**Background**

Home cooks want fresh juice from whole fruit and hard vegetables in a minute or two, without much cutting first. We need a countertop centrifugal juicer: the user presses produce onto a spinning grater, and the spin strains the juice from the pulp. It will sell as a mid-priced product, so cost matters but the machine must feel solid. Planned volume is 100,000 a year.

**Goals**

- Take a 60 mm apple or a carrot whole.
- Suit both soft and hard produce, with a choice of two speeds.
- Collect at least 2 L of pulp before it needs emptying.
- Pour straight into a glass 120 mm tall, and stop dripping when the glass is taken away.
- Close by hand with no more than 50 N at each hand.
- Let every part that touches food come off without tools for rinsing.

**Constraints**

- Supply 220-240 V, 50 Hz, from an earthed household socket; rated input at most 1,000 W.
- Ready for use, it takes at most 350 x 250 mm of worktop, cord excluded, and stands under a cupboard hung 450 mm above it.
- Mass at most 5 kg, since it is put away after use.
- Users lean on the produce with up to 80 N.
- It runs for a few minutes at a time, in a wet and acidic setting.
- It must not run unless the lid is in place and secured.
- It must pass IEC 60335-1 and IEC 60335-2-14.
- The maker moulds plastics, presses sheet metal and assembles small appliances. Its moulds take at most two sliding cores, and it cannot punch a hole narrower than the sheet is thick.

# The design

**Where the pulp goes**

Two litres of pulp decides the layout. If the pulp stays in the spinning basket, a 140 mm basket has to be 2,000,000 / 15,400 = 130 mm deep, with about 2 kg of wet, uneven pulp whirling in it. I let the pulp leave instead. A small conical basket throws it over its rim, and it slides round the inside of the lid into a bin that stands still behind the motor base. The bin's mean section is about 11,600 mm2 and it is 195 mm deep to the dip in its front wall, which gives 2.26 L.

The stack from the worktop up is motor, collector, basket, lid and chute. The chute's mouth is 75 mm across. A rib inside it takes some of that, so a 70 mm ball still passes.

**Speed without gears**

The basket's wall reaches 65 mm radius. At 12,000 rpm that gives 1,257² x 0.065 = 103,000 m/s², about 10,000 g. An induction motor on 50 Hz stays under 3,000 rpm, which is a sixteenth of that pull, unless I add a belt. A universal motor turns the basket directly and is lighter. Its fault is that it races when empty, so I buy it with a tacho governor that holds 9,000 rpm for soft produce and 12,000 for hard. Rated input is 800 W. I size the drive for 0.7 N m; at 9,000 rpm that is 660 W at the shaft, more than such a motor gives from 800 W after its losses.

The motor hangs from a galvanised plate in four rubber dampers, and the push on the fruit takes the same path into the housing. A fan on the lower shaft end draws air over the upper windings, down through the motor and out of the floor. A shroud closes round the stator with 1.25 mm of room for it to float.

The basket has to come off for rinsing. A glass-filled nylon coupling is moulded over a brass insert that centres on the 8 mm shaft. The basket's hub drops onto a 10 degree cone, pointed teeth turn it into line from any angle, and three snap arms hold it down.

**Grater and sieve**

The disc is 0.5 mm stainless with 168 lanced teeth and two wider centre cutters. The teeth reach 38.5 mm radius under a chute of 39 mm, so little fruit escapes them. A fixed blade low in the chute keeps the fruit from spinning with the disc.

I want sieve slots of 0.4 mm. The basket frame is 0.5 mm sheet, and our presses cannot punch a slot narrower than the sheet. So I split the work. The 0.5 mm frame carries rim and windows, and four 0.3 mm panels with the slots are welded into it. Each panel covers a quarter of the cone, so one cluster of punches can pierce it in one stroke. The 780 slots of about 3.1 mm2 open some 2,400 mm2. They lie across the pulp's path.

The cone rises at 61 degrees. Along the wall the pulp feels cos 61° = 0.48 of the pull, and against it 0.87, so it climbs as long as friction stays below 0.55. The cone clears the collector's inner lip by 2.6 mm at rest; how far the basket leans on the motor's dampers under an off-centre push must still be worked out.

**Juice out, drips held**

The collector's floor falls 3 degrees to the spout. The stainless spout sits on an acetal sleeve that turns 120 degrees in a soft O-ring. The sleeve's 12 mm port is 3.3 mm off centre, so turning it raises the sill by 5 mm and holds back about 25 mL. A tap would do the same with more parts to clean. The spout's lowest edge is 135 mm above the worktop.

**Holding the lid, and proving it is held**

A switch pressed by the lid alone would let the machine run with the lid loose. I make the clamps do the proving. On each side a lever hooks over a ledge on the lid, and a short link takes it 2.8 mm past dead centre. A rigid toggle is no good here, since I expect the heights of lid and collector to scatter by 0.6 mm. So the whole clamp bracket slides 4 mm in the housing wall against a spring. At 3.4 N/mm and 12.9 mm of squeeze the spring holds 44 N a side, and even 1 mm of scatter would change that by only 3.4 N.

In use, the bracket rises only when the hook pulls on a seated lid. A slider behind the wall rises with it and presses a microswitch by 3.8 mm; the switch makes after 1.2 mm. The two sides are in series. A clamp shut on nothing does nothing.

**Making 100,000 a year**

That volume pays for hard moulds and progressive dies.

- Housing and bottom cover are flame-retardant ABS. The housing needs two slides for the holes and slots in its straight wall.
- A 0.5 mm stainless skin wraps the housing and is earthed.
- Collector, bin and pusher are polypropylene, which takes fruit acid and hot water. The collector's top ring is moulded apart and welded on, because its inward lip would trap the core.
- The lid is smoked copolyester, 3 mm thick. Its chute widens downward by 0.5 degrees a side, which frees the mould's core and keeps fruit from wedging. A warning is to be printed on the chute, just below the pusher's cap; the model doesn't carry it yet.
- Brackets and links are 1 mm stainless, folded to a U.

Motor, governor, switches, overload protector, cord, O-ring and fasteners are bought.

**Order of assembly**

The skin slides onto the housing. Switches, springs, sliders and clamp brackets follow, then the rotary switch and knob. The motor goes in from below with its plate, dampers and fan, and the shaft seal and coupling go on from above. Board, protector and cord clamp sit on the bottom cover, which is wired while it is off and then screwed shut. Bin, collector and basket stack on top, the lid follows, the levers are pinned on open, and the pusher drops in.

**Check against the brief**

- 60 mm apple or a carrot whole: met, 70 mm passes. Larger apples must be cut.
- Two speeds: met by the governor's two settings. The speed held with an empty basket is to be tested on the first motors.
- Pulp: met by volume, 2.26 L to the brim against 2 L; how evenly the pulp fills it is to be tested.
- 120 mm glass: met, 135 mm under the spout.
- Drip stop: about 25 mL held back; to be tested.
- Closing force: estimated at 35 N a side; to be tested. The levers should be squeezed together. One pressed alone, 105 mm up, tips with 3.7 N m against the 2.3 N m that the machine's weight resists, so the instructions call for both hands at once.
- Food parts off without tools: met. Pusher and lid lift off, the basket pulls off its snap arms, and the collector lifts out, then the bin, which its lip overhangs. The spout's sleeve stays in the collector and is rinsed in place.
- Input: met, 800 W against 1,000 W. Supply: the plug is earthed, but the motor is specified for 230 V, so its maker must confirm 220-240 V.
- Worktop: met, 313 x 220 mm over spout, knob and shut levers, against 350 x 250 mm. Height: met, 382 mm with the pusher down, under 450 mm. Lifting the pusher out takes 560 mm, so the machine is pulled forward to be fed.
- Mass: estimated at 4.1 kg, of which the motor is 1.7 kg; to be weighed.
- Cost: not worked out yet; it needs quotes for tools and bought parts.
- 80 N push: to be tested. With the pusher landed, I estimate that lid and chute sink 1.1 mm and that parts scatter by 0.6 mm. A chute 1.8 mm above the teeth would have only 0.1 mm left there, so chute, blade and pusher end 1 mm higher. The chute stands 2.8 mm above the teeth, which leaves 1.1 mm; the price is an uncut slice about 3 mm thick.
- No running with the lid unsecured: missed. In normal use the clamps see to it, but with the lid off, someone who pulls both open clamps up by 1.4 mm at once, with about 35 N each, would still close the switches, which the brief forbids. A third switch must join the series, pressed only by the seated lid; as the lid rests on the loose collector, a sealed way down to the switch is still to be shown. The whole series is to be judged in the safety tests. Wear and creep of the switch travel are to be tested.
- Wet and acidic setting: the parts in the juice are stainless steel, PP, copolyester, nylon, acetal and silicone; the seal round the shaft is to be tested.
- IEC 60335: missed while the bin is not sensed, for the reason given below. The rest is to be tested, including heating over a run of a few minutes and the basket's strength at speed. The chute is 180 mm deep, and a 75 mm mouth does not keep a small hand out when the pusher is off. The warning below the mouth is to forbid reaching in and tell users to keep children away, but it stops no hand. The opening must pass the standard's tests before release; if it fails, the chute must grow taller, for which the cupboard leaves 68 mm. Nothing brakes the basket once the clamps open, so its stopping time from 12,000 rpm must be measured, and a brake added if the standard's tests call for one.

Two more weaknesses remain. The bin is not sensed, so the machine runs without it and the instructions say to fit it. A hand could then reach the spinning rim from below, so the bin must press a switch of its own in the series, reached without a third slide in the housing's mould. And because the chute widens, the pusher's foot has 2 mm of room all round, where some pulp will pass.

**Open points**

The model below has neither a lid switch nor a bin switch. Its release waits for all of these:

- lid switch, with its sealed way down
- test of the chute's opening, and its printed warning
- lean of the basket on the dampers
- stopping time, and a brake if the tests call for one
- bin switch

design.py (build123d, millimetres) builds the pieces and their assembly, and ends with product, the parts list, where each made piece names the folder of its shop programs. Its other words: bodies: what moves as one, the first standing still; joins: how the copies of a body hold; joints: a tree, each at 0 in the pose drawn; after: joints that move first; holds_by: the pair that keeps a setting, or hand, or load; stops: copies that meet at the end of a range; loops: pins that close a linkage; followers: pushed along until they touch; springs: their two ends; cables: drawn only; order: each copy with the way it comes from, and how far; show: about six seconds of the product at work; set: formed after fitting; comes_out: pulls right out; along: threaded on before the wire is fixed; yearly: how many are made in a year; spec: the ratings, loads, sizes and flows of such a product. Part 1 of 2:

FILE: design.py
"""Centrifugal juicer, 800 W. The motor's axis is z; the spout points to +x, the knob to -y."""
from math import atan2, cos, hypot, radians, sin, sqrt, tan

from build123d import *


DRAFT = 0.5
SLOPE = tan(radians(DRAFT))
CUT, KEEP = Mode.SUBTRACT, Mode.INTERSECT

# Base
BODY_R, REAR_ANGLE, CORNER_R, REAR_X = 92, 12, 2, -86
SKIN_T, SKIN_FLANGE = 0.5, 7
WALL_R, WALL = BODY_R - SKIN_T, 2
FOOT_H, BASE_Z, SKIN_TOP, HOUSING_TOP, LID_Z = 4, 13, 209, 212, 218
NOTCH_X, NOTCH_Z, NOTCH_ANGLE, NOTCH_R, NOTCH_LIP = 28, 128, 5, 7, 4
DECK_Z, PLATE = NOTCH_Z + NOTCH_LIP, 2.5
CEILING, FLOOR_Z = DECK_Z - PLATE, FOOT_H + PLATE
TURRET_R, TURRET_TOP, CHIMNEY_R, CHIMNEY_H, SEAL_H, SEAL_WEB = 35, 168, 8, 3, 7.7, 0.9
WELLS, WELL_TOP = [(x, y) for x in (-64, 64) for y in (-42, 42)], 114
FEET, FOOT_NECK = [(x, s * y) for x, y in ((42, 52), (-108, 55)) for s in (-1, 1)], 6
RIM_Z, SHELF_R, SHROUD_R, SHROUD_TOP, VENT_W, BAFFLE_X, BAFFLE_Z = 9.5, 87.7, 47.5, 92, 6, -47, 1
SMALL, LARGE, PILOT = 2.9, 3.5, 0.8  # thread-forming screws, and their pilot as a share of them

# Drive
SHAFT_D, COUPLING_Z, STUB_L, STACK_R, STACK_Z = 8, 177, 7, 44, 80
FAN_Z, FAN_H, FAN_R, FAN_BORE, FAN_FLAT = 27, 12, 43, 6, 2.5
FAN_BLADES, FAN_CUP_R, FAN_CHORD, FAN_RISE, FAN_T = 7, 16, 13, 8, 1.8
MOUNT_Z, MOUNT_T, MOUNT_R, MOUNT_EAR, MOUNT_BORE, MOTOR_BOLT_R = 122, 1.5, 58, 11, 66, 38
POST_D, POST_H, DAMPER_D, DAMPER_NECK, DAMPER_SQUEEZE = 7, 13, 14, 10, 0.7
MOUNTS = [(MOUNT_R * cos(radians(a)), MOUNT_R * sin(radians(a))) for a in range(0, 360, 90)]
MOTOR_BOLTS = [(MOTOR_BOLT_R * cos(radians(a)), MOTOR_BOLT_R * sin(radians(a))) for a in range(45, 360, 90)]
SOCKET_R, SOCKET_H, SOCKET_ANGLE, VANE_T, DRIVE_PLATE, ARM_W, BARB, DRIP_R, DRIP_H = 18, 14, 10, 3, 3, 7, 0.6, 14, 6
MOUTH_R = SOCKET_R + SOCKET_H * tan(radians(SOCKET_ANGLE))
DOGS, DOG_T, CROWN_R, CROWN_T, CROWN_H, RAMP_Z, NAVE_R, NAVE_H = 6, 3, 14.5, 3, 19.5, 12, 8.5, 15.5
INSERT_R, INSERT_L, INSERT_THREAD, REGISTER_L, INSERT_GROOVE = 5.5, 13, 6, 5, (4.7, 7, 9)  # groove: radius, from, to
SHOULDER_Z = COUPLING_Z + REGISTER_L

# Basket
BASKET_Z, BASKET_H, FRAME_T, FRAME_FOOT_R, FRAME_TOP_R, FRAME_BEND, RIM_R = 198, 38, 0.5, 44.2, 65, 2, 70
CONE = atan2(BASKET_H, FRAME_TOP_R - FRAME_FOOT_R)
PANELS, SIEVE_T, SIEVE_ARC, SIEVE_ENDS, WINDOW_ARC, WINDOW_ENDS = 4, 0.3, 89, (2, 40.5), 80, (6.5, 35.5)  # ends: up the slope
# Slots lie round the cone, across the pulp's way and along the hoop load, staggered like bricks
SLOT_W, SLOT_ARC, SLOT_STEP, SLOT_PITCH, SLOT_ROWS, ROW_SLOTS = 0.4, 8, 10, 1.1, 26, 8
DISC_R, DISC_T, RIVET_R, RIVET_D, RIVET_HOLE, RIVETS = 42.5, 0.5, 32, 3, 3.1, 6
TOOTH_W, TOOTH_L, TOOTH_RISE, TOOTH_H, TOOTH_PITCH = 1.6, 1.5, 60, 0.9, 2.6
# Lances as (radius, angle, width): twelve long staggered rows of teeth, six short ones, and two centre cutters
TEETH = [(9.8 + TOOTH_PITCH * (k + row % 4 / 4), 30 * row + 15, TOOTH_W) for row in range(12) for k in range(11)]
TEETH += [(23.4 + TOOTH_PITCH * (k + row % 2 / 2), 60 * row + 30, TOOTH_W) for row in range(6) for k in range(6)]
TEETH += [(2, 0, 5), (6.7, 180, 4.6)]
TEETH_TOP = BASKET_Z + FRAME_T + DISC_T + TOOTH_H

# Collector and spout
BOWL_R, BOWL_TOP, RING_R = 86, LID_Z - WALL, 92.3
GUTTER_Z, GUTTER_FALL, COLLAR_TOP, SUMP_X, SUMP_W, SUMP_Z = 147.6, 3, 186, 79.5, 16, 140
DOME = [(80, LID_Z), (79, 227), (76, 230), (66, 232.5)]
LAP_R, LAP_H, LAP_ANGLE, LAP_PLAY, LIP_X, LIP_W = 91.3, 5, 18, 0.4, -100, 166
SPOUT_ROOT, SPOUT_FALL, SPOUT_D, SPOUT_T, SPOUT_L, SPOUT_MITRE, SPOUT_TURN = (84, 0, 152.5), 7, 25, 0.8, 37, 26, 120
BOSS_R, BOSS_L, FLANGE_R, FLANGE_T = 15.5, 6, 13.7, 3
SEAT_R, GLAND_L, CORD_D, CORD_SQUEEZE = 11.5, 2.3, 1.5, 0.3  # takes an O-ring 23 x 1.5, soft so that fingers turn the spout
LEAD_L, SEAT_LEAD, LEAD_SLOPE = 1.3, 0.6, tan(radians(20))  # the cones that lead the O-ring into its gland and onto its seat
GLAND_R, GLAND_Z = SEAT_R + CORD_D - CORD_SQUEEZE, BOSS_L - LEAD_L - GLAND_L
SLEEVE_R, SLEEVE_PLAY, SLEEVE_BORE_R, SPIGOT_L, DIMPLE_R, DIMPLE_H, DIMPLE_Z = 11, 0.15, 9.2, 11, 1, 0.7, 6
BEAD_Z, PORT_D, PORT_DROP, LUG_AT, LUG_ARC = -1.5, 12, 3.3, -10, 20

# Bin: rows of (height, x of the rear centre)
BIN_WALL, BIN_FOOT, BIN_SHOULDER, BIN_LAP, BIN_GAP, BIN_GATE = 2.2, 10, LID_Z - 0.8, 2.5, 1.5, -130
BIN_ROWS = [(60, REAR_X + 5), (99, REAR_X)]

# Lid and pusher
LID_WALL, SKIRT_TOP, EDGE_Z, EDGE_R, CROWN_Z, HUMP_Z, HUMP_R, HUMP_END = 3, 258, 266, 85, 270, 272, 74, (-42, 5)
BULGE_X, BULGE_L, BULGE_R, PANEL = -52, 49, 11, 0.5
BORE_R, CHUTE_R, CHUTE_TOP, CAP_R, CAP_H, CAP_T = 37.5, 40.5, 379.5, 45, 10, 2.5
CHUTE_FOOT, PUSHER_FOOT = TEETH_TOP + 2.8, TEETH_TOP + 3  # room for the lid to give under the seated pusher
PUSHER_R, PUSHER_WALL, PUSHER_BEVEL, PUSHER_FLAT, KEY_X, GROOVE_W, GROOVE_Y = 37.1, 1.5, 1.2, -35.5, -5, 5, -23
BLADE_T, BLADE_Y, BLADE_Z, BLADE_H, BLADE_L, BLADE_TIP, BLADE_FOOT = 0.8, -39, 203, 22, 13, 8, 10
BLADE_RIVETS, BLADE_HOLE, BLADE_PAD, BEVEL = (4.5, 11.5), 2.1, 1.9, 25

# Clamps and knob, on the flat sides: y is up and z stands out from the skin
SIDE_X, KNOB_Z, KNOB_R, KNOB_DISC, KNOB_H, GRIP_W, KNOB_TURN = -41, 54, 19, (0.8, 5.2), 19, 9.6, 40
LEVER_W, LEVER_BACK, LEVER_EDGE, LEVER_CROWN, LEVER_WALL, LEVER_ENDS, END_ANGLE = 26, 2.5, 14.5, 16.5, 1.8, (99, 245), 21
STRAP_T, EYE_R, PIN_D, PIN_HOLE, PIN_L, LEVER_HOLE = 1, 3.3, 3, 3.2, 24, 2.98
PIVOT_Z, PIVOT_OUT, BRACKET_W, BRACKET_L, BRACKET_FOOT, LOW_CHEEK, STEADY_Z = 145, 8.3, 14.2, 63, 103, 3.8, 200
LINK_L, LINK_W, LINK_OUT, LINK_WEB, LINK_PAST, LINK_OPEN, LEVER_TURN = 20, 17.5, 13.8, (-17.5, -3), 8, 70, 62
HOOK_Z, HOOK_OUT, HOOK_CLEAR, LEDGE_W, LEDGE_L, LEDGE_LEAD, LEVER_NOTCH = 224.5, 5.4, 10.5, 10.6, 7.4, 3, (14, 3.8)
KNEE_Z, KNEE_OUT = PIVOT_Z - LINK_L * cos(radians(LINK_PAST)), PIVOT_OUT - LINK_L * sin(radians(LINK_PAST))
# The hook pin's slot ends where the open link has lifted it
REACH, SWING = hypot(HOOK_Z - KNEE_Z, HOOK_OUT - KNEE_OUT), radians(LINK_OPEN - LINK_PAST)
HOOK_LIFT = PIVOT_Z - LINK_L * cos(SWING) + sqrt(REACH ** 2 - (PIVOT_OUT + LINK_L * sin(SWING) - HOOK_CLEAR) ** 2) - HOOK_Z

# Interlock: each clamp's bracket slides in the wall. Only a hook that is shut on the seated lid draws it up by PULL,
# against the spring that gives the clamp its 44 N, and so presses that side's switch. The two switches are in series.
PULL, OVERPULL, SLIDE_GAP, GUIDE_D, GUIDE_PLAY, GUIDE_IN = 4, 1.5, 0.2, 6.4, 0.2, 8.5
SLIDER_SCREWS, BUSH_Z, BUSH_KEY, SLIDER_W, SLIDER_T, SLIDER_TOP, SEAT_Z = (109, 118), 197, 1, 16, 2.2, 123, 101.5
SPRING_IN, SPRING_D, SPRING_WIRE, SPRING_COILS, SPRING_FREE, SPRING_POST = 18.3, 11, 1.3, 8, 41, 18
MICRO_IN, MICRO_Z, MICRO_H, MICRO_FLANGE, MICRO_HOLES, PLUNGER_D, PLUNGER_GAP, PLUNGER_TRAVEL = 33, 106, 18, 2, (-14, 14), 5, 0.2, 6
BRACKET_SCREWS = (*SLIDER_SCREWS, BUSH_Z)

# Electrics
SWITCH_SHAFT, SWITCH_FLAT, SWITCH_END, SWITCH_SCREWS, SPRING_CLIP = 6, 1.5, 16, (-12, 12), (0.25, 6)  # 6 mm D-shaft
BOARD_AT, BOARD_SIZE, BOARD_HOLES = (-38, -67, 15.5), (60, 32, 1.6), ((-26, 0), (26, 0))
BOARD_PADS = {"L_IN": (-25, 10), "N_IN": (-25, -10), "L_OUT": (25, 10), "N_OUT": (25, -10)}
PROTECTOR_AT, PROTECTOR_HOLES = (68, 0, 15.5), (-18, 18)
CORD_X, CORD_Z, MAINS_D, GROMMET_D, GRIP_Y, GRIP_HOLES, GRIP_T, GRIP_GAP = -25, 25, 6.5, 10, 68, (-8, 8), 4, 5.2
GRIP_Z = CORD_Z + GRIP_GAP / 2
EARTH_X, EARTH_Y, EARTH_W, EARTH_END, RELIEF = -55, 80, 12, 74, (1, 2.5)

SPOUT = Plane(SPOUT_ROOT, x_dir=(0, 0, -1), z_dir=(1, 0, 0))
NOZZLE = Plane.XY.offset(BOSS_L + FLANGE_T).rotated((0, SPOUT_FALL, 0))  # the tube's seat on the sleeve
GUTTER = Plane.XY.offset(GUTTER_Z).rotated((0, GUTTER_FALL, 0))
BLADE = Plane((KEY_X + BLADE_T / 2, BLADE_Y, BLADE_Z), x_dir=(0, 1, 0), z_dir=(-1, 0, 0))


def side(sign, z, x=SIDE_X):
    """A plane on the skin's near (-1) or far (1) flat."""
    return Plane((x, sign * BODY_R, z), x_dir=(-sign, 0, 0), z_dir=(0, sign, 0))


def wall_at(z):
    """Thickness of skin and housing together."""
    return SKIN_T + WALL + SLOPE * (z - BASE_Z if z < DECK_Z else HOUSING_TOP + 35 - z)


SLIDER_IN = wall_at(SLIDER_TOP) + SLIDE_GAP


def seat_at(depth):
    """Height of the slider's drafted shelf, so far in from the skin."""
    return SEAT_Z - SLOPE * (depth - SLIDER_IN)


# Outlines
def circle(r, x=0, y=0):
    with BuildSketch() as s, Locations((x, y)):
        Circle(r)
    return s.sketch


def oblong(w, h, x=0, y=0, r=0, angle=0):
    with BuildSketch() as s, Locations((x, y)):
        RectangleRounded(w, h, r, rotation=angle) if r else Rectangle(w, h, rotation=angle)
    return s.sketch


def bar(a, b, w):
    with BuildSketch() as s:
        SlotCenterPoint((Vector(a) + Vector(b)) / 2, b, w)
    return s.sketch


def shape(*corners):
    """A polygon; a corner's third number rounds it."""
    with BuildSketch() as s:
        with BuildLine():
            Polyline([c[:2] for c in corners], close=True)
        make_face()
        for c in corners:
            if len(c) > 2:
                fillet(s.vertices().sort_by_distance((*c[:2], 0))[0], c[2])
    return s.sketch


def sector(r, start, arc):
    return shape((0, 0), *[(2 * r * cos(radians(start + arc * k / 2)), 2 * r * sin(radians(start + arc * k / 2))) for k in range(3)]) & circle(r)


def plan(r, corner=CORNER_R):
    """The base from above: round in front, flat sides, and a shallow V behind."""
    a = radians(REAR_ANGLE)
    x = -r * (1 - sin(a)) / cos(a)
    with BuildSketch() as s:
        with BuildLine():
            ThreePointArc((0, -r), (r, 0), (0, r))
            for k in (-1, 1):
                FilletPolyline((0, k * r), (x, k * r), (-r * cos(a), k * r * sin(a)), radius=corner)
            ThreePointArc((-r * cos(a), r * sin(a)), (-r, 0), (-r * cos(a), -r * sin(a)))
        make_face()
    return s.sketch


def stadium(r):
    with BuildSketch() as s, Locations((REAR_X / 2, 0)):
        SlotCenterToCenter(-REAR_X, 2 * r)
    return s.sketch


def notch(inset):
    """The front opening from the side."""
    def x(z):
        return NOTCH_X + inset + (SKIN_TOP - z) * tan(radians(NOTCH_ANGLE))
    low, high, far = NOTCH_Z + inset, 2 * SKIN_TOP, 2 * BODY_R
    return shape((x(high), high), (x(low), low, NOTCH_R - inset), (far, low), (far, high))


def bin_plan(z, inset):
    """The bin's crescent at a height."""
    inset += (BIN_SHOULDER - z) * SLOPE
    with BuildSketch() as s:
        add(circle(BODY_R - inset, BIN_ROWS[z > BIN_ROWS[0][0]][1]))
        add(plan(BODY_R + BIN_GAP + inset), mode=CUT)
        fillet(s.vertices().group_by(Axis.X)[-1], 3)
    return s.sketch


def d_bore(d, flat):
    return circle(d / 2) - oblong(d, d, 0, flat + d / 2)


# Features
def raised(outline, z0, z1, draft=DRAFT, mode=Mode.ADD, on=Plane.XY):
    """Extrudes an outline from z0 to z1, narrowing toward z1."""
    face = outline.face() if outline.face().normal_at().Z > 0 else -outline.face()
    solid = Solid.extrude_taper(face, (0, 0, abs(z1 - z0)), draft) if draft else Solid.extrude(face, (0, 0, abs(z1 - z0)))
    add(on.location * Pos(Z=z0) * (solid if z1 > z0 else solid.mirror(Plane.XY)), mode=mode)


def straight(outline, z0, z1, mode=Mode.ADD, on=Plane.XY):
    raised(outline, z0, z1, 0, mode, on)


def turned(*corners, mode=Mode.ADD, on=Plane.XY):
    """Revolves (radius, height) corners."""
    add(on.location * Solid.revolve(Plane.XZ * shape(*corners).face(), 360, Axis.Z), mode=mode)


def boss(x, y, z0, z1, screw):
    """A boss from z0 to z1 with a pilot hole for a thread-forming screw."""
    raised(circle(screw + 0.3 + abs(z1 - z0) * SLOPE, x, y), z0, z1)
    pilot(x, y, z0, z1, screw)


def pilot(x, y, z0, z1, screw):
    """A pilot hole that opens at z1; in an upright boss it is 10 deep at most."""
    raised(circle(screw * PILOT / 2 + 0.05, x, y), z1, max(z0, z1 - 10) if z1 > z0 else z0, mode=CUT)


def channel(w, z0, z1, t=STRAP_T):
    """A bent U with its web's outside at z0 and its legs reaching z1."""
    def u(half, z, r):
        return shape((-half, z1), (-half, z, r), (half, z, r), (half, z1))
    return u(w / 2, z0, 2 * t) - u(w / 2 - t, z0 + (t if z1 > z0 else -t), t)


def make_housing():
    with BuildPart() as p:
        # A lip frames the skin along the top and round the notch
        straight(plan(BODY_R), BASE_Z, HOUSING_TOP)
        straight(notch(0.2) + oblong(400, 20, 0, SKIN_TOP + 10.2), -100, 100, KEEP, Plane.XZ)
        straight(plan(WALL_R, CORNER_R - SKIN_T), BASE_Z, HOUSING_TOP)
        raised(plan(WALL_R - WALL), BASE_Z, CEILING, mode=CUT)
        raised(plan(BODY_R - wall_at(HOUSING_TOP)), HOUSING_TOP, DECK_Z, mode=CUT)
        straight(notch(NOTCH_LIP), -100, 100, CUT, Plane.XZ)
        # The turret centres the collector; its chimney carries the shaft seal
        raised(circle(TURRET_R), DECK_Z, TURRET_TOP)
        raised(circle(TURRET_R - PLATE), CEILING, TURRET_TOP - PLATE, mode=CUT)
        straight(circle(CHIMNEY_R), TURRET_TOP, TURRET_TOP + CHIMNEY_H)
        raised(circle(SHAFT_D / 2 + 1.9), CEILING, TURRET_TOP + CHIMNEY_H, mode=CUT)
        for x, y in WELLS:
            boss(x, y, CEILING, WELL_TOP, LARGE)
        for x, y in MOUNTS:
            raised(circle(POST_D / 2 + POST_H * SLOPE, x, y), CEILING, CEILING - POST_H)
            pilot(x, y, CEILING, CEILING - POST_H, LARGE)
        # A cross-shaped post for each interlock spring and two bosses for each switch
        for s in (-1, 1):
            for angle in (0, 90):
                raised(oblong(SPRING_D - 2 * SPRING_WIRE - 0.6, 1.8, SIDE_X, s * (BODY_R - SPRING_IN), angle=angle), CEILING, CEILING - SPRING_POST)
            for x in MICRO_HOLES:
                boss(SIDE_X + x, s * (BODY_R - MICRO_IN), CEILING, MICRO_Z + MICRO_FLANGE, SMALL)
        for _, plane, opening in side_openings():
            straight(opening, 0, -5, CUT, plane)
        straight(oblong(EARTH_W + 4, 10, EARTH_X, WALL_R), BASE_Z, BASE_Z + RELIEF[1], CUT)
    return p.part


# Through skin and housing: holes as (side, x, z, diameter), and the brackets' slots as (side, from, to), whose ends stop the slider
SIDE_HOLES = [(-1, SIDE_X + x, KNOB_Z, 3.4) for x in SWITCH_SCREWS] + [(-1, SIDE_X, KNOB_Z, 8), (1, CORD_X, CORD_Z, GROMMET_D)]
SIDE_SLOTS = [(s, low - PULL, high + OVERPULL) for s in (-1, 1)
              for low, high in ((SLIDER_SCREWS[0] + GUIDE_PLAY, SLIDER_SCREWS[1] - GUIDE_PLAY), (BUSH_Z - BUSH_KEY - 0.5, BUSH_Z + BUSH_KEY + 0.5))]
SIDE_SLOT_W = GUIDE_D + 2 * GUIDE_PLAY


def side_openings():
    return [(s, side(s, z, x), circle(d / 2)) for s, x, z, d in SIDE_HOLES] + [(s, side(s, 0), bar((0, low), (0, high), SIDE_SLOT_W)) for s, low, high in SIDE_SLOTS]


def make_skin():
    a = radians(REAR_ANGLE)
    # Along the rear wall, from where it touches the round to the flange's end
    reach = (BODY_R - CORNER_R) * (1 - sin(a)) / cos(a) - SKIN_FLANGE
    end = [(-r * cos(a) + reach * sin(a), r * sin(a) + reach * cos(a)) for r in (BODY_R - 5, BODY_R + 30)]
    with BuildPart() as p:
        straight(plan(BODY_R) - plan(WALL_R, CORNER_R - SKIN_T) - shape(*end, *[(x, -y) for x, y in end[::-1]]), BASE_Z, SKIN_TOP)
        straight(notch(0), -100, 100, CUT, Plane.XZ)
        for _, plane, opening in side_openings():
            straight(opening, 1, -1, CUT, plane)
        # Earth tab
        straight(oblong(EARTH_W + 2 * RELIEF[0], 4, EARTH_X, BODY_R), BASE_Z, BASE_Z + RELIEF[1], CUT)
        top = BASE_Z + RELIEF[1]
        tab = shape((BODY_R, top), (BODY_R, BASE_Z, 2 * SKIN_T), (EARTH_END, BASE_Z), (EARTH_END, BASE_Z + SKIN_T), (WALL_R, BASE_Z + SKIN_T, SKIN_T), (WALL_R, top))
        straight(tab, EARTH_X - EARTH_W / 2, EARTH_X + EARTH_W / 2, on=Plane.YZ)
        straight(circle(2.2, EARTH_X, EARTH_Y), BASE_Z, top, CUT)
    return p.part


def tray(grow):
    """The bottom cover's floor: under the housing, and on under the bin."""
    return plan(WALL_R - WALL + grow, 3), circle(SHELF_R + grow, BIN_ROWS[0][1]) & oblong(100, 200, -120)

def make_bottom_cover():
    tongue_r, tongue_top, shelf = WALL_R - WALL - 0.25, BASE_Z + 3, BIN_WALL + 0.3
    with BuildPart() as p:
        for outline in tray(0.6):
            raised(outline, RIM_Z, FOOT_H, 12)
        # The shelf under the bin
        straight(circle(SHELF_R - 1.5, BIN_ROWS[0][1]) & oblong(100, 200, -128), FLOOR_Z, RIM_Z, CUT)
        for y, length in ((14, 65), (40, 65), (66, 45)):
            with Locations((0, -y), (0, y)):
                straight(oblong(length, 1.6, -76 - length / 2), FLOOR_Z, RIM_Z)
        with BuildPart():
            raised(bin_plan(BASE_Z, shelf), FLOOR_Z, BASE_Z, 1)
            raised(bin_plan(BASE_Z, shelf + 1.7), BASE_Z, FLOOR_Z, 1, CUT)
        # The rim carries housing and skin, and the tongue enters the housing
        raised(plan(BODY_R + 0.9, 3) & oblong(200, 200, 24), RIM_Z, BASE_Z, 5)
        raised(plan(WALL_R - WALL), FLOOR_Z, tongue_top, 2)
        raised(plan(tongue_r - WALL), tongue_top, FLOOR_Z, 2, CUT)
        straight(oblong(EARTH_W + 4, 6, EARTH_X, tongue_r - 1), BASE_Z, tongue_top, CUT)
        # Air enters behind the baffle. The shroud closes round the stator, so the fan draws it over the upper windings, down through the motor and out below
        raised(circle(SHROUD_R), FLOOR_Z, SHROUD_TOP)
        raised(circle(SHROUD_R - 1.4 - (SHROUD_TOP - FLOOR_Z) * SLOPE), SHROUD_TOP, FLOOR_Z, mode=CUT)
        raised(circle(STACK_R + 2.2), SHROUD_TOP, SHROUD_TOP - 3, 20, CUT)
        with PolarLocations(32, 15):
            straight(oblong(24, VENT_W, r=1), FOOT_H, FLOOR_Z, CUT)
        with Locations((-67, 0)), GridLocations(0, VENT_W + 2.5, 1, 7):
            straight(oblong(28, VENT_W, r=1), FOOT_H, FLOOR_Z, CUT)
        raised(oblong(1.6, 170, BAFFLE_X), FOOT_H, BAFFLE_Z)
        straight(circle(2), FOOT_H, BAFFLE_Z)  # the gate
        with Locations(*WELLS):
            raised(circle(7.4), FLOOR_Z, WELL_TOP)
            raised(circle(5.6), FOOT_H, WELL_TOP - PLATE, mode=CUT)
            straight(circle(LARGE / 2 + 0.4), FOOT_H, WELL_TOP, CUT)
        with Locations(*FEET):
            straight(circle(FOOT_NECK / 2), FOOT_H, FLOOR_Z, CUT)
        for x, y in BOARD_HOLES:
            boss(BOARD_AT[0] + x, BOARD_AT[1] + y, FLOOR_Z, BOARD_AT[2], SMALL)
        for y in PROTECTOR_HOLES:
            boss(PROTECTOR_AT[0], y, FLOOR_Z, PROTECTOR_AT[2], SMALL)
        # The cord is pinched on a rib between two bosses
        raised(oblong(2 * GRIP_HOLES[1], 1.8, CORD_X, GRIP_Y), FLOOR_Z, GRIP_Z - GRIP_GAP)
        for x in GRIP_HOLES:
            boss(CORD_X + x, GRIP_Y, FLOOR_Z, GRIP_Z, LARGE)
            raised(circle(1.9, CORD_X + x, GRIP_Y), FOOT_H, GRIP_Z - 12, 1, CUT)
    return p.part


def make_foot():
    r = FOOT_NECK / 2
    with BuildPart() as p:
        turned((0, 0), (7.5, 0, 1), (8, FOOT_H), (r, FOOT_H), (r, FLOOR_Z), (r + 1, FLOOR_Z), (r + 1, FLOOR_Z + 0.6), (r - 0.8, FLOOR_Z + 3), (0, FLOOR_Z + 3))
    return p.part


def make_motor_bracket():
    with BuildPart() as p:
        across = MOUNT_R * 2 ** 0.5 + 2 * MOUNT_EAR
        with BuildSketch():
            RectangleRounded(across, across, MOUNT_EAR, rotation=45)
            Circle(MOUNT_BORE / 2, mode=CUT)
            with Locations(*MOUNTS):
                Circle(DAMPER_NECK / 2, mode=CUT)
            with Locations(*MOTOR_BOLTS):
                Circle(4.5 / 2, mode=CUT)
        extrude(amount=MOUNT_T)
    return p.part


def make_damper():
    low, high = CEILING - POST_H - MOUNT_Z - DAMPER_SQUEEZE, CEILING - MOUNT_Z + DAMPER_SQUEEZE
    r, neck = DAMPER_D / 2, DAMPER_NECK / 2
    with BuildPart() as p:
        turned((POST_D / 2, low), (r, low, 1), (r, 0), (neck, 0), (neck, MOUNT_T), (r, MOUNT_T), (r, high, 1), (POST_D / 2, high))
    return p.part


def make_fan():
    half = FAN_CHORD / 2
    with BuildPart() as p:
        # The blades lead with their upper edges, and so blow downward
        with PolarLocations(0, FAN_BLADES):
            straight(shape((-half, 0), (half, FAN_RISE), (half, FAN_RISE + FAN_T), (-half, FAN_T)), FAN_CUP_R - 3, FAN_R, on=Plane.YZ)
        straight(circle(FAN_R - 0.1), 0, FAN_H, KEEP)
        raised(circle(FAN_CUP_R), 0, FAN_RISE + FAN_T)
        raised(circle(FAN_CUP_R - FAN_T), FAN_H, WALL, mode=CUT)
        raised(circle(5.6), WALL, FAN_H)
        raised(d_bore(FAN_BORE + 0.24, FAN_FLAT + 0.12), 0, FAN_H, mode=CUT)
    return p.part


def make_shaft_seal():
    r, lip, neck = CHIMNEY_R - 0.15, SHAFT_D / 2 - 0.1, CHIMNEY_R - 1.7
    with BuildPart() as p:
        # A cap stretched over the chimney; its thin neck lets the lip follow the floating shaft, and sheds liquid outward
        turned((r, 0), (r + 1.5, 0), (r + 1.5, CHIMNEY_H + 1, 0.5), (neck + SEAL_WEB, CHIMNEY_H + 1.2), (neck + SEAL_WEB - 0.3, SEAL_H - 0.7), (lip, SEAL_H),
               (lip, SEAL_H - SEAL_WEB), (neck - 0.3, SEAL_H - 1.5), (neck, CHIMNEY_H), (r, CHIMNEY_H))
    return p.part


def insert_outline():
    r, low, high = INSERT_GROOVE
    return (INSERT_R, 0), (INSERT_R, -low), (r, -low), (r, -high), (INSERT_R, -high), (INSERT_R, -INSERT_L)


def make_coupling_insert():
    """Knurled outside. Its bore centres on the shaft's full diameter and takes the bending; the thread takes only the torque."""
    r, thread = SHAFT_D / 2, INSERT_THREAD / 2
    with BuildPart() as p:
        turned(*insert_outline(), (thread, -INSERT_L), (thread, -REGISTER_L), (r, -REGISTER_L), (r, -0.4), (r + 0.4, 0))
    return p.part


def make_coupling():
    r, top, slot, flare = SOCKET_R - 0.45, SOCKET_H + 3.4, DOG_T / 2 + 0.1, CROWN_R / 2 + 0.75
    with BuildPart() as p:
        # The plate's edge and three vanes lie on the cone that centres the hub
        straight(circle(MOUTH_R), 0, DRIVE_PLATE)
        with PolarLocations(0, 3, 30):
            raised(oblong(MOUTH_R, VANE_T, MOUTH_R / 2), DRIVE_PLATE, SOCKET_H - 0.5)
        raised(circle(MOUTH_R), 0, SOCKET_H, SOCKET_ANGLE, KEEP)
        with PolarLocations(0, 3, 90):
            straight(oblong(10, ARM_W + 3, r + 2) - circle(r), 0, DRIVE_PLATE, CUT)
        # A crown of pointed teeth turns the rotor into line at any angle; its slots drive the hub's dogs
        with BuildPart():
            raised(circle(CROWN_R), DRIVE_PLATE, CROWN_H)
            raised(circle(CROWN_R - CROWN_T), CROWN_H, DRIVE_PLATE, mode=CUT)
            with PolarLocations(0, DOGS):
                straight(shape((-slot, DRIVE_PLATE), (slot, DRIVE_PLATE), (slot + 0.1, RAMP_Z), (flare, CROWN_H), (-flare, CROWN_H), (-slot - 0.1, RAMP_Z)), NAVE_R, CROWN_R + 1, CUT, Plane.YZ)
        # The ramps of three arms bear on the hub's ledge and draw it onto the cone, the harder the faster it spins; they let go at about 25 N
        with BuildPart():
            turned((r - 1.3, 0), (r, 0), (SOCKET_R - BARB / 2, SOCKET_H - 0.5), (SOCKET_R + BARB, SOCKET_H + 1), (SOCKET_R + BARB, SOCKET_H + 1.4), (r - 0.2, top), (r - 1.05, top))
            with BuildPart(mode=KEEP), PolarLocations(r, 3, 90):
                raised(oblong(10, ARM_W), 0, top)
        raised(circle(NAVE_R), DRIVE_PLATE, NAVE_H)
        # A drip skirt hangs over the shaft seal
        raised(circle(DRIP_R), 0, -DRIP_H)
        raised(circle(DRIP_R - 1.8), -DRIP_H, 0, mode=CUT)
        turned((0, 0), *[(x, -z) for x, z in insert_outline()], (0, INSERT_L), mode=CUT)
    return p.part


HUB_FOOT = COUPLING_Z - BASKET_Z


def nave_room(mode):
    raised(circle(NAVE_R + 1), HUB_FOOT, HUB_FOOT + NAVE_H + 1, mode=mode)


def make_hub():
    ledge, rim, skirt, half, point = HUB_FOOT + SOCKET_H, FRAME_FOOT_R - 1, -20, DOG_T / 2, HUB_FOOT + DRIVE_PLATE + 1
    with BuildPart() as p:
        turned((MOUTH_R, HUB_FOOT), (MOUTH_R + 1.7, HUB_FOOT), (MOUTH_R + 1.9, -PLATE), (rim - 2, -PLATE),
               (rim - 1.8, skirt), (rim - 0.2, skirt), (rim, 0), (SOCKET_R + 2.6, 0), (SOCKET_R + 2.4, ledge), (SOCKET_R, ledge))
        # Pointed dogs hang from the spokes that back the disc; every seat is the same
        with BuildPart():
            with PolarLocations(0, DOGS):
                straight(shape((0, point), (half - 0.1, point + 1.7), (half, ledge), (-half, ledge), (0.1 - half, point + 1.7)), NAVE_R, SOCKET_R, on=Plane.YZ)
            raised(circle(CROWN_R + 1.2), ledge, HUB_FOOT, mode=KEEP)
        with PolarLocations(0, DOGS):
            raised(oblong(SOCKET_R + 3, DOG_T, SOCKET_R / 2 + 1.5), ledge, 0)
        nave_room(CUT)
        with PolarLocations(RIVET_R, RIVETS):
            straight(circle(RIVET_HOLE / 2), -PLATE, 0, CUT)
    return p.part


def frame_line(up, far=RIM_R):
    """The frame's under (0) or upper (1) face from the axis outward."""
    t = up * FRAME_T
    shift = t * tan(CONE / 2)
    return [(0, t), (FRAME_FOOT_R - shift, t, FRAME_BEND + FRAME_T - t), (FRAME_TOP_R - shift, BASKET_H + t, FRAME_BEND + t), (far, BASKET_H + t)]


def on_cone(along, inward=0):
    """Radius and height of a point so far up the frame's inner slope, and so far off it."""
    return FRAME_FOOT_R - FRAME_T * tan(CONE / 2) + along * cos(CONE) - inward * sin(CONE), FRAME_T + along * sin(CONE) + inward * cos(CONE)


PANEL_AT = Plane((on_cone(0)[0], 0, FRAME_T), x_dir=(0, -1, 0), z_dir=(-sin(CONE), 0, cos(CONE)))


def make_basket_frame():
    (r0, z0), (r1, z1), chord = *map(on_cone, WINDOW_ENDS), cos(radians(WINDOW_ARC / 2))
    with BuildPart() as p:
        turned(*frame_line(0), *frame_line(1)[::-1])
        with PolarLocations(0, PANELS):
            straight(shape((r0 * chord, z0, 1.5), (RIM_R, z0), (RIM_R, z1), (r1 * chord, z1, 1.5)), -RIM_R, RIM_R, CUT, Plane.XZ)
        with PolarLocations(RIVET_R, RIVETS):
            straight(circle(RIVET_HOLE / 2), 0, FRAME_T, CUT)
    return p.part


def sieve_slots():
    """The two centres of each slot, seen square to the panel's middle."""
    def seen(along, angle):
        r, z = on_cone(along)
        return tuple(PANEL_AT.to_local_coords(Vector(r * cos(radians(angle)), r * sin(radians(angle)), z)))[:2]
    rows = [(WINDOW_ENDS[0] + SLOT_PITCH * (row + 0.7), ROW_SLOTS - row % 2) for row in range(SLOT_ROWS)]
    return [[seen(along, SLOT_STEP * (k - (count - 1) / 2) + s * SLOT_ARC / 2) for s in (-1, 1)] for along, count in rows for k in range(count)]


def sieve_panel():
    low, high = SIEVE_ENDS
    section = Plane.XZ.rotated((0, 0, -SIEVE_ARC / 2)) * shape(on_cone(low), on_cone(high), on_cone(high, SIEVE_T), on_cone(low, SIEVE_T)).face()
    return PANEL_AT.to_local_coords(Solid.revolve(section, SIEVE_ARC, Axis.Z))


def make_sieve():
    with BuildPart() as p:
        add(sieve_panel())
        add([Solid.extrude(Pos(Z=-1) * bar(a, b, SLOT_W).face(), (0, 0, BASKET_H)) for a, b in sieve_slots()], mode=CUT)
    return p.part


def make_grating_disc():
    with BuildPart() as p:
        with BuildSketch():
            Circle(DISC_R)
            with PolarLocations(RIVET_R, RIVETS):
                Circle(RIVET_HOLE / 2, mode=CUT)
            add([Rot(Z=a) * oblong(w, TOOTH_L, r) for r, a, w in TEETH], mode=CUT)
        extrude(amount=DISC_T)
        # Each tab leans forward as the disc turns anticlockwise; the tips are ground level, which leaves a keen edge with 30 degrees of rake
        add([Rot(Z=a) * Pos(r, -TOOTH_L / 2, DISC_T / 2) * Rot(X=TOOTH_RISE) * Pos(-w / 2, 0, -DISC_T / 2) * Solid.make_box(w, TOOTH_L, DISC_T) for r, a, w in TEETH])
        split(bisect_by=Plane.XY.offset(DISC_T + TOOTH_H), keep=Keep.BOTTOM)
    return p.part


def sump(grow):
    return oblong(20, SUMP_W + 2 * grow, SUMP_X - grow + 10) & circle(BOWL_R - WALL - 0.7 + grow / 2)


def make_collector():
    foot, collar = DECK_Z + 0.8, TURRET_R + 0.4
    with BuildPart() as p:
        raised(circle(BOWL_R), BOWL_TOP, foot)
        with BuildPart(mode=CUT):
            raised(circle(BOWL_R - WALL), BOWL_TOP, foot)
            split(bisect_by=GUTTER)
            raised(circle(collar + WALL), foot, COLLAR_TOP, mode=CUT)
        with BuildPart(mode=CUT):
            raised(circle(BOWL_R - 2.4), foot, TURRET_TOP)
            split(bisect_by=GUTTER.offset(-WALL), keep=Keep.BOTTOM)
        raised(circle(collar), foot, COLLAR_TOP, mode=CUT)
        # The gutter ends level with the port's sill; a small sump takes the sleeve's bead
        raised(sump(WALL), SUMP_Z + 2.5, SUMP_Z - WALL)
        raised(sump(0), GUTTER_Z, SUMP_Z, mode=CUT)
        # The spout's boss; the gap in its collar stops the sleeve's lug both ways
        with BuildPart():
            raised(circle(BOSS_R + 0.1), -4, BOSS_L + FLANGE_T, on=SPOUT)
            raised(circle(BOWL_R - 1), BOWL_TOP, foot, mode=CUT)
        straight(circle(FLANGE_R + 0.2) + sector(BOSS_R + 1, LUG_AT, LUG_ARC + SPOUT_TURN), BOSS_L, BOSS_L + FLANGE_T, CUT, SPOUT)
        turned((0, GLAND_Z), (GLAND_R, GLAND_Z), (GLAND_R, BOSS_L - LEAD_L), (GLAND_R + LEAD_L * LEAD_SLOPE, BOSS_L), (0, BOSS_L), mode=CUT, on=SPOUT)
        straight(circle(SLEEVE_R + SLEEVE_PLAY), -4, BOSS_L, CUT, SPOUT)
    return p.part


def make_collector_ring():
    inner = [(DOME[0][0] - WALL, BOWL_TOP), (DOME[1][0] - 1.9, DOME[1][1] - 0.8), (DOME[2][0] - 0.9, DOME[2][1] - 1.8), (DOME[3][0], DOME[3][1] - WALL)]
    with BuildPart() as p:
        raised(plan(RING_R), LID_Z, HOUSING_TOP)
        raised(plan(RING_R - 2.2), HOUSING_TOP, BOWL_TOP, 1, CUT)
        straight(plan(-LIP_X) & oblong(60, LIP_W, LIP_X + 10), BOWL_TOP, LID_Z)  # sheds pulp into the bin over its whole width
        # A tapered lap leads the lid onto its seat
        with BuildPart():
            raised(plan(LAP_R - LAP_PLAY, 5), LID_Z, LID_Z + LAP_H, LAP_ANGLE)
            raised(plan(LAP_R - 3.2, 5), LID_Z + LAP_H, LID_Z, 2, CUT)
            raised(oblong(200, 200, 34), LID_Z, LID_Z + LAP_H, 2, KEEP)
        turned((BOWL_R - WALL - 0.1, BOWL_TOP), (BOWL_R - WALL - 0.2, BOWL_TOP - 2.5), (BOWL_R - 3.6, BOWL_TOP - 2.5), (BOWL_R - 3.7, BOWL_TOP))
        turned((0, LID_Z), *DOME, (0, DOME[3][1]))
        turned((0, BOWL_TOP), *inner, DOME[3], (0, DOME[3][1]), mode=CUT)
        # Two ribs key it between the housing's walls
        for s in (-1, 1):
            raised(oblong(1.5, 9, -52, s * (BODY_R - wall_at(HOUSING_TOP) - 4.7)), BOWL_TOP, HOUSING_TOP - 6)
    return p.part


def sleeve_bores():
    """The passage before and behind the weir."""
    with BuildPart() as inner:
        raised(circle(SLEEVE_BORE_R + 0.2), BEAD_Z - 3, BOSS_L, 1)
    with BuildPart() as outer:
        raised(circle(SLEEVE_BORE_R + 0.4, 0.7), NOZZLE.origin.Z + SPIGOT_L + 2, NOZZLE.origin.Z, 1)
        straight(circle(PORT_D / 2, PORT_DROP), BOSS_L, NOZZLE.origin.Z)
    return inner.part, outer.part


def dimple(r, mode):
    """The dent in the far side that keys the tube to its sleeve"""
    raised(circle(DIMPLE_R + DIMPLE_H + 0.2, 0, DIMPLE_Z), -r - 0.2, DIMPLE_H - r, 45, mode, Plane.XZ)


def make_spout_sleeve():
    seat, face, shoulder = SPOUT_D / 2 - SPOUT_T + 0.04, NOZZLE.origin.Z, GLAND_R - SLEEVE_PLAY
    with BuildPart() as p:
        turned((0, -2), (seat, -2), (seat, SPIGOT_L - 1.2), (seat - 0.4, SPIGOT_L), (0, SPIGOT_L), on=NOZZLE)
        with Locations(NOZZLE.location):
            dimple(SPOUT_D / 2 - SPOUT_T, CUT)
        split(bisect_by=Plane.XY.offset(face))
        # A bead snaps behind the collector's wall; a shoulder carries the O-ring past the lead-in
        turned((0, BEAD_Z - 2.4), (SLEEVE_R - 0.3, BEAD_Z - 2.4), (SEAT_R, BEAD_Z - 0.6), (SEAT_R, BEAD_Z - 0.2), (SLEEVE_R, BEAD_Z + 0.1), (SLEEVE_R, GLAND_Z + 0.1),
               (SEAT_R - SEAT_LEAD * LEAD_SLOPE, GLAND_Z + 0.1), (SEAT_R, GLAND_Z + 0.1 + SEAT_LEAD), (SEAT_R, BOSS_L - LEAD_L), (shoulder, BOSS_L - LEAD_L), (shoulder, BOSS_L),
               (FLANGE_R, BOSS_L), (FLANGE_R, face), (0, face))
        straight(sector(BOSS_R, LUG_AT, LUG_ARC), BOSS_L, face)
        # The port lies low to pour; turned up, its weir holds the juice back
        add(sleeve_bores(), mode=CUT)
    return p.part


def make_spout(staked=True):
    with BuildPart() as p:
        straight(circle(SPOUT_D / 2) - circle(SPOUT_D / 2 - SPOUT_T), -SPOUT_L, 2 * SPOUT_L)
        split(bisect_by=Plane.XY.rotated((0, -SPOUT_FALL, 0)))
        split(bisect_by=Plane.XY.offset(SPOUT_L).rotated((0, -SPOUT_MITRE, 0)), keep=Keep.BOTTOM)
        if staked:
            dimple(SPOUT_D / 2 - SPOUT_T, Mode.ADD)
            dimple(SPOUT_D / 2, CUT)
    return p.part


def bin_body(inset, z0, z1):
    return Solid.make_loft([Pos(Z=z) * bin_plan(z, inset).wire() for z in (z0, *[z for z, _ in BIN_ROWS], z1)], ruled=True)


def make_pulp_bin():
    top, lap = BIN_SHOULDER + BIN_LAP, tan(radians(LAP_ANGLE))
    root = LAP_R - LAP_PLAY + (LID_Z - BIN_SHOULDER) * lap
    with BuildPart() as p:
        add(bin_body(0, BIN_FOOT, top))
        add(bin_body(BIN_WALL, BASE_Z + BIN_WALL, top), mode=CUT)
        turned((root, BIN_SHOULDER), (BODY_R + 5, BIN_SHOULDER), (BODY_R + 5, top), (root - BIN_LAP * lap, top), mode=CUT, on=Plane((REAR_X, 0, 0)))
        # A foot ring drops over the cover's shelf; the gate stands inside it
        straight(bin_plan(BASE_Z, BIN_WALL), BIN_FOOT, BASE_Z, CUT)
        straight(circle(2, BIN_GATE), BIN_FOOT, BASE_Z)
        straight(bin_dip(), LIP_X, -70, CUT, Plane.YZ)
    return p.part


def bin_dip():
    """The front wall's dip under the collector's lip."""
    w = LIP_W / 2 + 1
    return shape((-w - 2, LID_Z + 5), (-w, HOUSING_TOP - 1), (w, HOUSING_TOP - 1), (w + 2, LID_Z + 5))

def lid_body(inset):
    """Skirt, bevel and crown, with a hump over the bin that runs out beside the chute, and a raised panel with a round top behind each clamp."""
    skirt_r = RING_R - (SKIRT_TOP - LID_Z) * SLOPE
    rows = [(RING_R - inset, LID_Z), (skirt_r - inset, SKIRT_TOP - 0.4 * inset), (EDGE_R - 0.5 * inset, EDGE_Z - inset), (CHUTE_R + 5, CROWN_Z - inset)]
    with BuildPart() as p:
        loft([Pos(Z=z) * stadium(r) for r, z in rows], ruled=True)
        with BuildPart():
            loft([Pos(Z=z - inset) * stadium(r - 0.5 * inset) for r, z in ((EDGE_R - 1, EDGE_Z - 0.2), (HUMP_R, HUMP_Z))], ruled=True)
            with BuildPart():
                r, high = RING_R + (PANEL if inset == 0 else -inset - 0.1), HUMP_Z - 1 - inset
                straight(shape((-r, LID_Z), (r, LID_Z), (r - 0.5, high, BULGE_R - inset), (0.5 - r, high, BULGE_R - inset)), -100, 0, on=Plane.YZ)
                raised(oblong(BULGE_L - 2 * inset, 200, BULGE_X), LID_Z, high, 1, KEEP)
            straight(shape((HUMP_END[0], HUMP_Z - inset), (HUMP_END[1], EDGE_Z - 1 - inset), (100, EDGE_Z - 1 - inset), (100, 280), (HUMP_END[0], 280)), -100, 100, CUT, Plane.XZ)
    return p.part


def ledge_rows(sign, rows, x=0):
    """A block on the lid's side through rows of (height, width, reach from the skin)."""
    return Solid.make_loft([Pos(Z=z) * oblong(w, reach + 1, SIDE_X + x, sign * (BODY_R + (reach - 1) / 2)).wire() for z, w, reach in rows], ruled=True)


LEDGE_TOP = HOOK_Z - PIN_D / 2


def make_lid():
    under = CROWN_Z - LID_WALL
    root_r, bore_foot = CHUTE_R + (CHUTE_TOP - CROWN_Z) * SLOPE, BORE_R + (CHUTE_TOP - CHUTE_FOOT) * SLOPE
    with BuildPart() as p:
        add(lid_body(0))
        # Ledges for the clamps' hooks, tapered below to find their way past the open levers, and ribbed outside so that the pulp's way stays smooth
        for s in (-1, 1):
            add(ledge_rows(s, ((LID_Z, LEDGE_W - 5, LEDGE_L - LEDGE_LEAD), (LID_Z + LEDGE_LEAD, LEDGE_W, LEDGE_L), (LEDGE_TOP, LEDGE_W - 0.1, LEDGE_L - 0.05))))
            add([ledge_rows(s, ((LEDGE_TOP, 1.8, 2.8), (LEDGE_TOP + 16, 1.4, 0.4)), x) for x in (-4, 4)])
        add(lid_body(LID_WALL), mode=CUT)
        raised(stadium(LAP_R), LID_Z, LID_Z + LAP_H + 0.5, LAP_ANGLE, CUT)
        # The chute widens downward; its rib keys the pusher
        turned((0, CHUTE_FOOT), (bore_foot + WALL, CHUTE_FOOT), (bore_foot + WALL + (under - CHUTE_FOOT) * SLOPE, under + 0.5), (root_r + 3, under + 0.5), (root_r + 3, CROWN_Z),
               (root_r, CROWN_Z + 2.5, 3), (CHUTE_R, CHUTE_TOP), (0, CHUTE_TOP))
        raised(circle(bore_foot), CHUTE_FOOT, CHUTE_TOP, mode=CUT)
        raised(oblong(4, 7.7, KEY_X, -BORE_R + 1.3) & circle(CHUTE_R - 0.3), CHUTE_TOP, BLADE_Z + BLADE_H + 2)
        # Flats and rivet holes for the blade
        straight(oblong(BLADE_FOOT + 1.5, 3, 0, BLADE_Y + 1.5), CHUTE_FOOT, BLADE_Z + BLADE_H + 0.5, CUT)
        for z in BLADE_RIVETS:
            straight(circle(BLADE_HOLE / 2, 0, BLADE_Z + z), -BLADE_Y, 45, CUT, Plane.XZ)
            straight(circle(2.2, 0, BLADE_Z + z), BLADE_PAD - BLADE_Y, 45, CUT, Plane.XZ)
    return p.part


BLADE_EDGE = ((3, -BLADE_H), (BLADE_L, -BLADE_TIP))


def make_blade():
    t, (a, b) = BLADE_T, [Vector(*c) for c in BLADE_EDGE]
    with BuildPart() as p:
        straight(shape((BLADE_L, t), (0, t, 2 * t), (0, t - BLADE_FOOT), (t, t - BLADE_FOOT), (t, 0, t), (BLADE_L, 0)), 0, BLADE_H, on=Plane.XZ)
        # The sloping edge is ground to a knife
        straight(shape(BLADE_EDGE[0], BLADE_EDGE[1], (BLADE_L, -BLADE_H)), -1, 1, CUT)
        split(bisect_by=Plane(Plane(a + (0, 0, 0.1), x_dir=b - a, z_dir=(0, 0, 1)).location * Rot(X=BEVEL)), keep=Keep.BOTTOM)
        for z in BLADE_RIVETS:
            straight(circle(BLADE_HOLE / 2, -z, KEY_X + t / 2), 0, t, CUT, Plane.YZ)
    return p.part


def groove(grow):
    half, end = GROOVE_W / 2 + grow, GROOVE_Y + grow
    return shape((KEY_X - half - 0.4, -45), (KEY_X + half + 0.4, -45), (KEY_X + half, end, half - 0.5), (KEY_X - half, end, half - 0.5))


def pusher_plan(inset):
    return circle(PUSHER_R - inset) - groove(inset)


def pusher_room(inset):
    with BuildPart() as p:
        raised(circle(PUSHER_R - inset), CHUTE_TOP, PUSHER_FOOT + 1.8 * inset)
        raised(groove(inset + (CHUTE_TOP - PUSHER_FOOT) * SLOPE), PUSHER_FOOT, CHUTE_TOP, mode=CUT)
    return p.part


def make_pusher():
    with BuildPart() as p:
        # Straight outside, so that its foot fills the chute; a bevel and a flat pass the blade's foot however it leans
        turned((0, PUSHER_FOOT), (PUSHER_R - PUSHER_BEVEL, PUSHER_FOOT), (PUSHER_R, PUSHER_FOOT + PUSHER_BEVEL), (PUSHER_R, CHUTE_TOP), (0, CHUTE_TOP))
        straight(groove(0), PUSHER_FOOT, CHUTE_TOP, CUT)
        clear = BLADE_Z + BLADE_H + 1
        straight(shape((PUSHER_FLAT, PUSHER_FOOT), (PUSHER_FLAT, clear), (-PUSHER_R - 1, clear + 6), (-PUSHER_R - 1, PUSHER_FOOT)), -20, 20, CUT, Plane.YZ)
        add(pusher_room(PUSHER_WALL), mode=CUT)
    return p.part


def make_pusher_cap():
    low = CAP_T - CAP_H
    with BuildPart() as p:
        turned((0, CAP_T), (CAP_R - 0.7, CAP_T, 1), (CAP_R, low), (CAP_R - 2, low), (CAP_R - 2.6, 0), (0, 0))
        straight(pusher_plan(PUSHER_WALL + 0.1) - pusher_plan(PUSHER_WALL + 1.4), 0, -2.5)
        straight(shape((KEY_X - 2.5, -29), (KEY_X, -34), (KEY_X + 2.5, -29)), CAP_T - 0.5, CAP_T, CUT)  # points to the groove
    return p.part


def lever_section(inset):
    half, lean = LEVER_W / 2 - inset, 0.2
    with BuildSketch() as s:
        with BuildLine():
            Polyline((lean - half, LEVER_EDGE - 0.7 * inset), (-half, LEVER_BACK), (half, LEVER_BACK), (half - lean, LEVER_EDGE - 0.7 * inset))
            ThreePointArc((half - lean, LEVER_EDGE - 0.7 * inset), (0, LEVER_CROWN - inset), (lean - half, LEVER_EDGE - 0.7 * inset))
        make_face()
        fillet(s.vertices().group_by(Axis.Y)[-1], 1)
    return s.sketch


def lever_body(inset):
    low, high = LEVER_ENDS[0] - KNEE_Z + inset, LEVER_ENDS[1] - KNEE_Z - inset
    lean = LEVER_CROWN * tan(radians(END_ANGLE))
    with BuildPart() as p:
        straight(lever_section(inset), -high, -low, on=Plane.XZ)
        straight(shape((low, LEVER_BACK), (high, LEVER_BACK), (high - lean, LEVER_BACK + LEVER_CROWN), (low + lean, LEVER_BACK + LEVER_CROWN)), -LEVER_W, LEVER_W, KEEP, Plane.YZ)
    return p.part


LEVER_PINS = ((0, KNEE_OUT), (HOOK_Z - KNEE_Z, HOOK_OUT))


def lever_notch(mode):
    raised(oblong(LEVER_NOTCH[0], 10, 0, LEVER_ENDS[1] - KNEE_Z), LEVER_BACK, LEVER_BACK + LEVER_NOTCH[1], 2, mode)


def make_lever():
    with BuildPart() as p:
        add(lever_body(0))
        add(lever_body(LEVER_WALL), mode=CUT)
        # Pads with ears take the pins; ribs steady it sideways on the bracket, and stop its tail on the skin
        for s in (-1, 1):
            for y, _ in LEVER_PINS:
                raised(oblong(3.6, 8, s * (LINK_W / 2 + 2.05), y), LEVER_EDGE - 0.55, 1.3)
            raised(oblong(4, 1.6, s * (BRACKET_W / 2 + 2.2), STEADY_Z - KNEE_Z), LEVER_EDGE - 0.3, LEVER_BACK)
            raised(oblong(3, 1.6, s * 9.8, LEVER_ENDS[0] - KNEE_Z + 10), LEVER_EDGE - 0.3, 0)
        for y, z in LEVER_PINS:
            straight(circle(LEVER_HOLE / 2, y, z), -LEVER_W / 2, PIN_L / 2 - 0.5, CUT, Plane.YZ)
        # Room for the ledge as the lid lifts
        lever_notch(CUT)
    return p.part


# The link's and the bracket's cheeks, as (along, out, radius) from the pivot
LINK_CHEEK = ((LINK_WEB[0], LINK_OUT), (LINK_WEB[0], PIVOT_OUT + EYE_R), (-LINK_L - EYE_R, PIVOT_OUT + EYE_R, 3), (-LINK_L - EYE_R, PIVOT_OUT - EYE_R, 3),
              (EYE_R, PIVOT_OUT - EYE_R, 3), (EYE_R, PIVOT_OUT + EYE_R, 3), (LINK_WEB[1], PIVOT_OUT + EYE_R), (LINK_WEB[1], LINK_OUT))
CHEEK_TOP, CHEEK_OUT, CHEEK_IN, CHEEK_FOOT = HOOK_Z + HOOK_LIFT + 3.2 - PIVOT_Z, HOOK_CLEAR + 3, SLIDE_GAP + 2 * STRAP_T + 0.1, BRACKET_FOOT - PIVOT_Z
BRACKET_CHEEK = ((CHEEK_FOOT, 0), (CHEEK_FOOT, LOW_CHEEK), (-EYE_R, LOW_CHEEK, 1), (-EYE_R, PIVOT_OUT + EYE_R, 3), (30, PIVOT_OUT + EYE_R), (BRACKET_L, CHEEK_OUT),
                 (CHEEK_TOP, CHEEK_OUT, 3), (CHEEK_TOP, CHEEK_IN, 3), (BRACKET_L, CHEEK_IN), (BRACKET_L, 0))
HOOK_WAY = Vector(HOOK_LIFT, HOOK_CLEAR - HOOK_OUT)
HOOK_SLOT = (Vector(HOOK_Z - PIVOT_Z, HOOK_OUT) - HOOK_WAY.normalized() * 0.4, Vector(HOOK_Z - PIVOT_Z, HOOK_OUT) + HOOK_WAY - HOOK_WAY.normalized() * 0.1)


def make_link():
    with BuildPart() as p:
        straight(channel(LINK_W, LINK_OUT, 0), -EYE_R, LINK_L + EYE_R, on=Plane.XZ)
        with BuildSketch(Plane.YZ):
            add(shape(*LINK_CHEEK))
            with Locations((0, PIVOT_OUT), (-LINK_L, PIVOT_OUT)):
                Circle(PIN_HOLE / 2, mode=CUT)
        extrude(amount=LINK_W, both=True, mode=KEEP)
    return p.part


def make_clamp_bracket():
    with BuildPart() as p:
        straight(channel(BRACKET_W, SLIDE_GAP, CHEEK_OUT), -CHEEK_TOP, -CHEEK_FOOT, on=Plane.XZ)
        with BuildSketch(Plane.YZ):
            add(shape(*BRACKET_CHEEK))
            with Locations((0, PIVOT_OUT)):
                Circle(PIN_HOLE / 2, mode=CUT)
            # The slot swings the rising hook pin clear of the lid's ledge
            add(bar(*HOOK_SLOT, PIN_HOLE), mode=CUT)
        extrude(amount=BRACKET_W, both=True, mode=KEEP)
        for z in BRACKET_SCREWS:
            straight(circle(PIN_HOLE / 2, 0, z - PIVOT_Z), 0, 2 * STRAP_T, CUT)
    return p.part


def around_shaft(gap):
    return d_bore(SWITCH_SHAFT + 2 * gap, SWITCH_FLAT + gap)
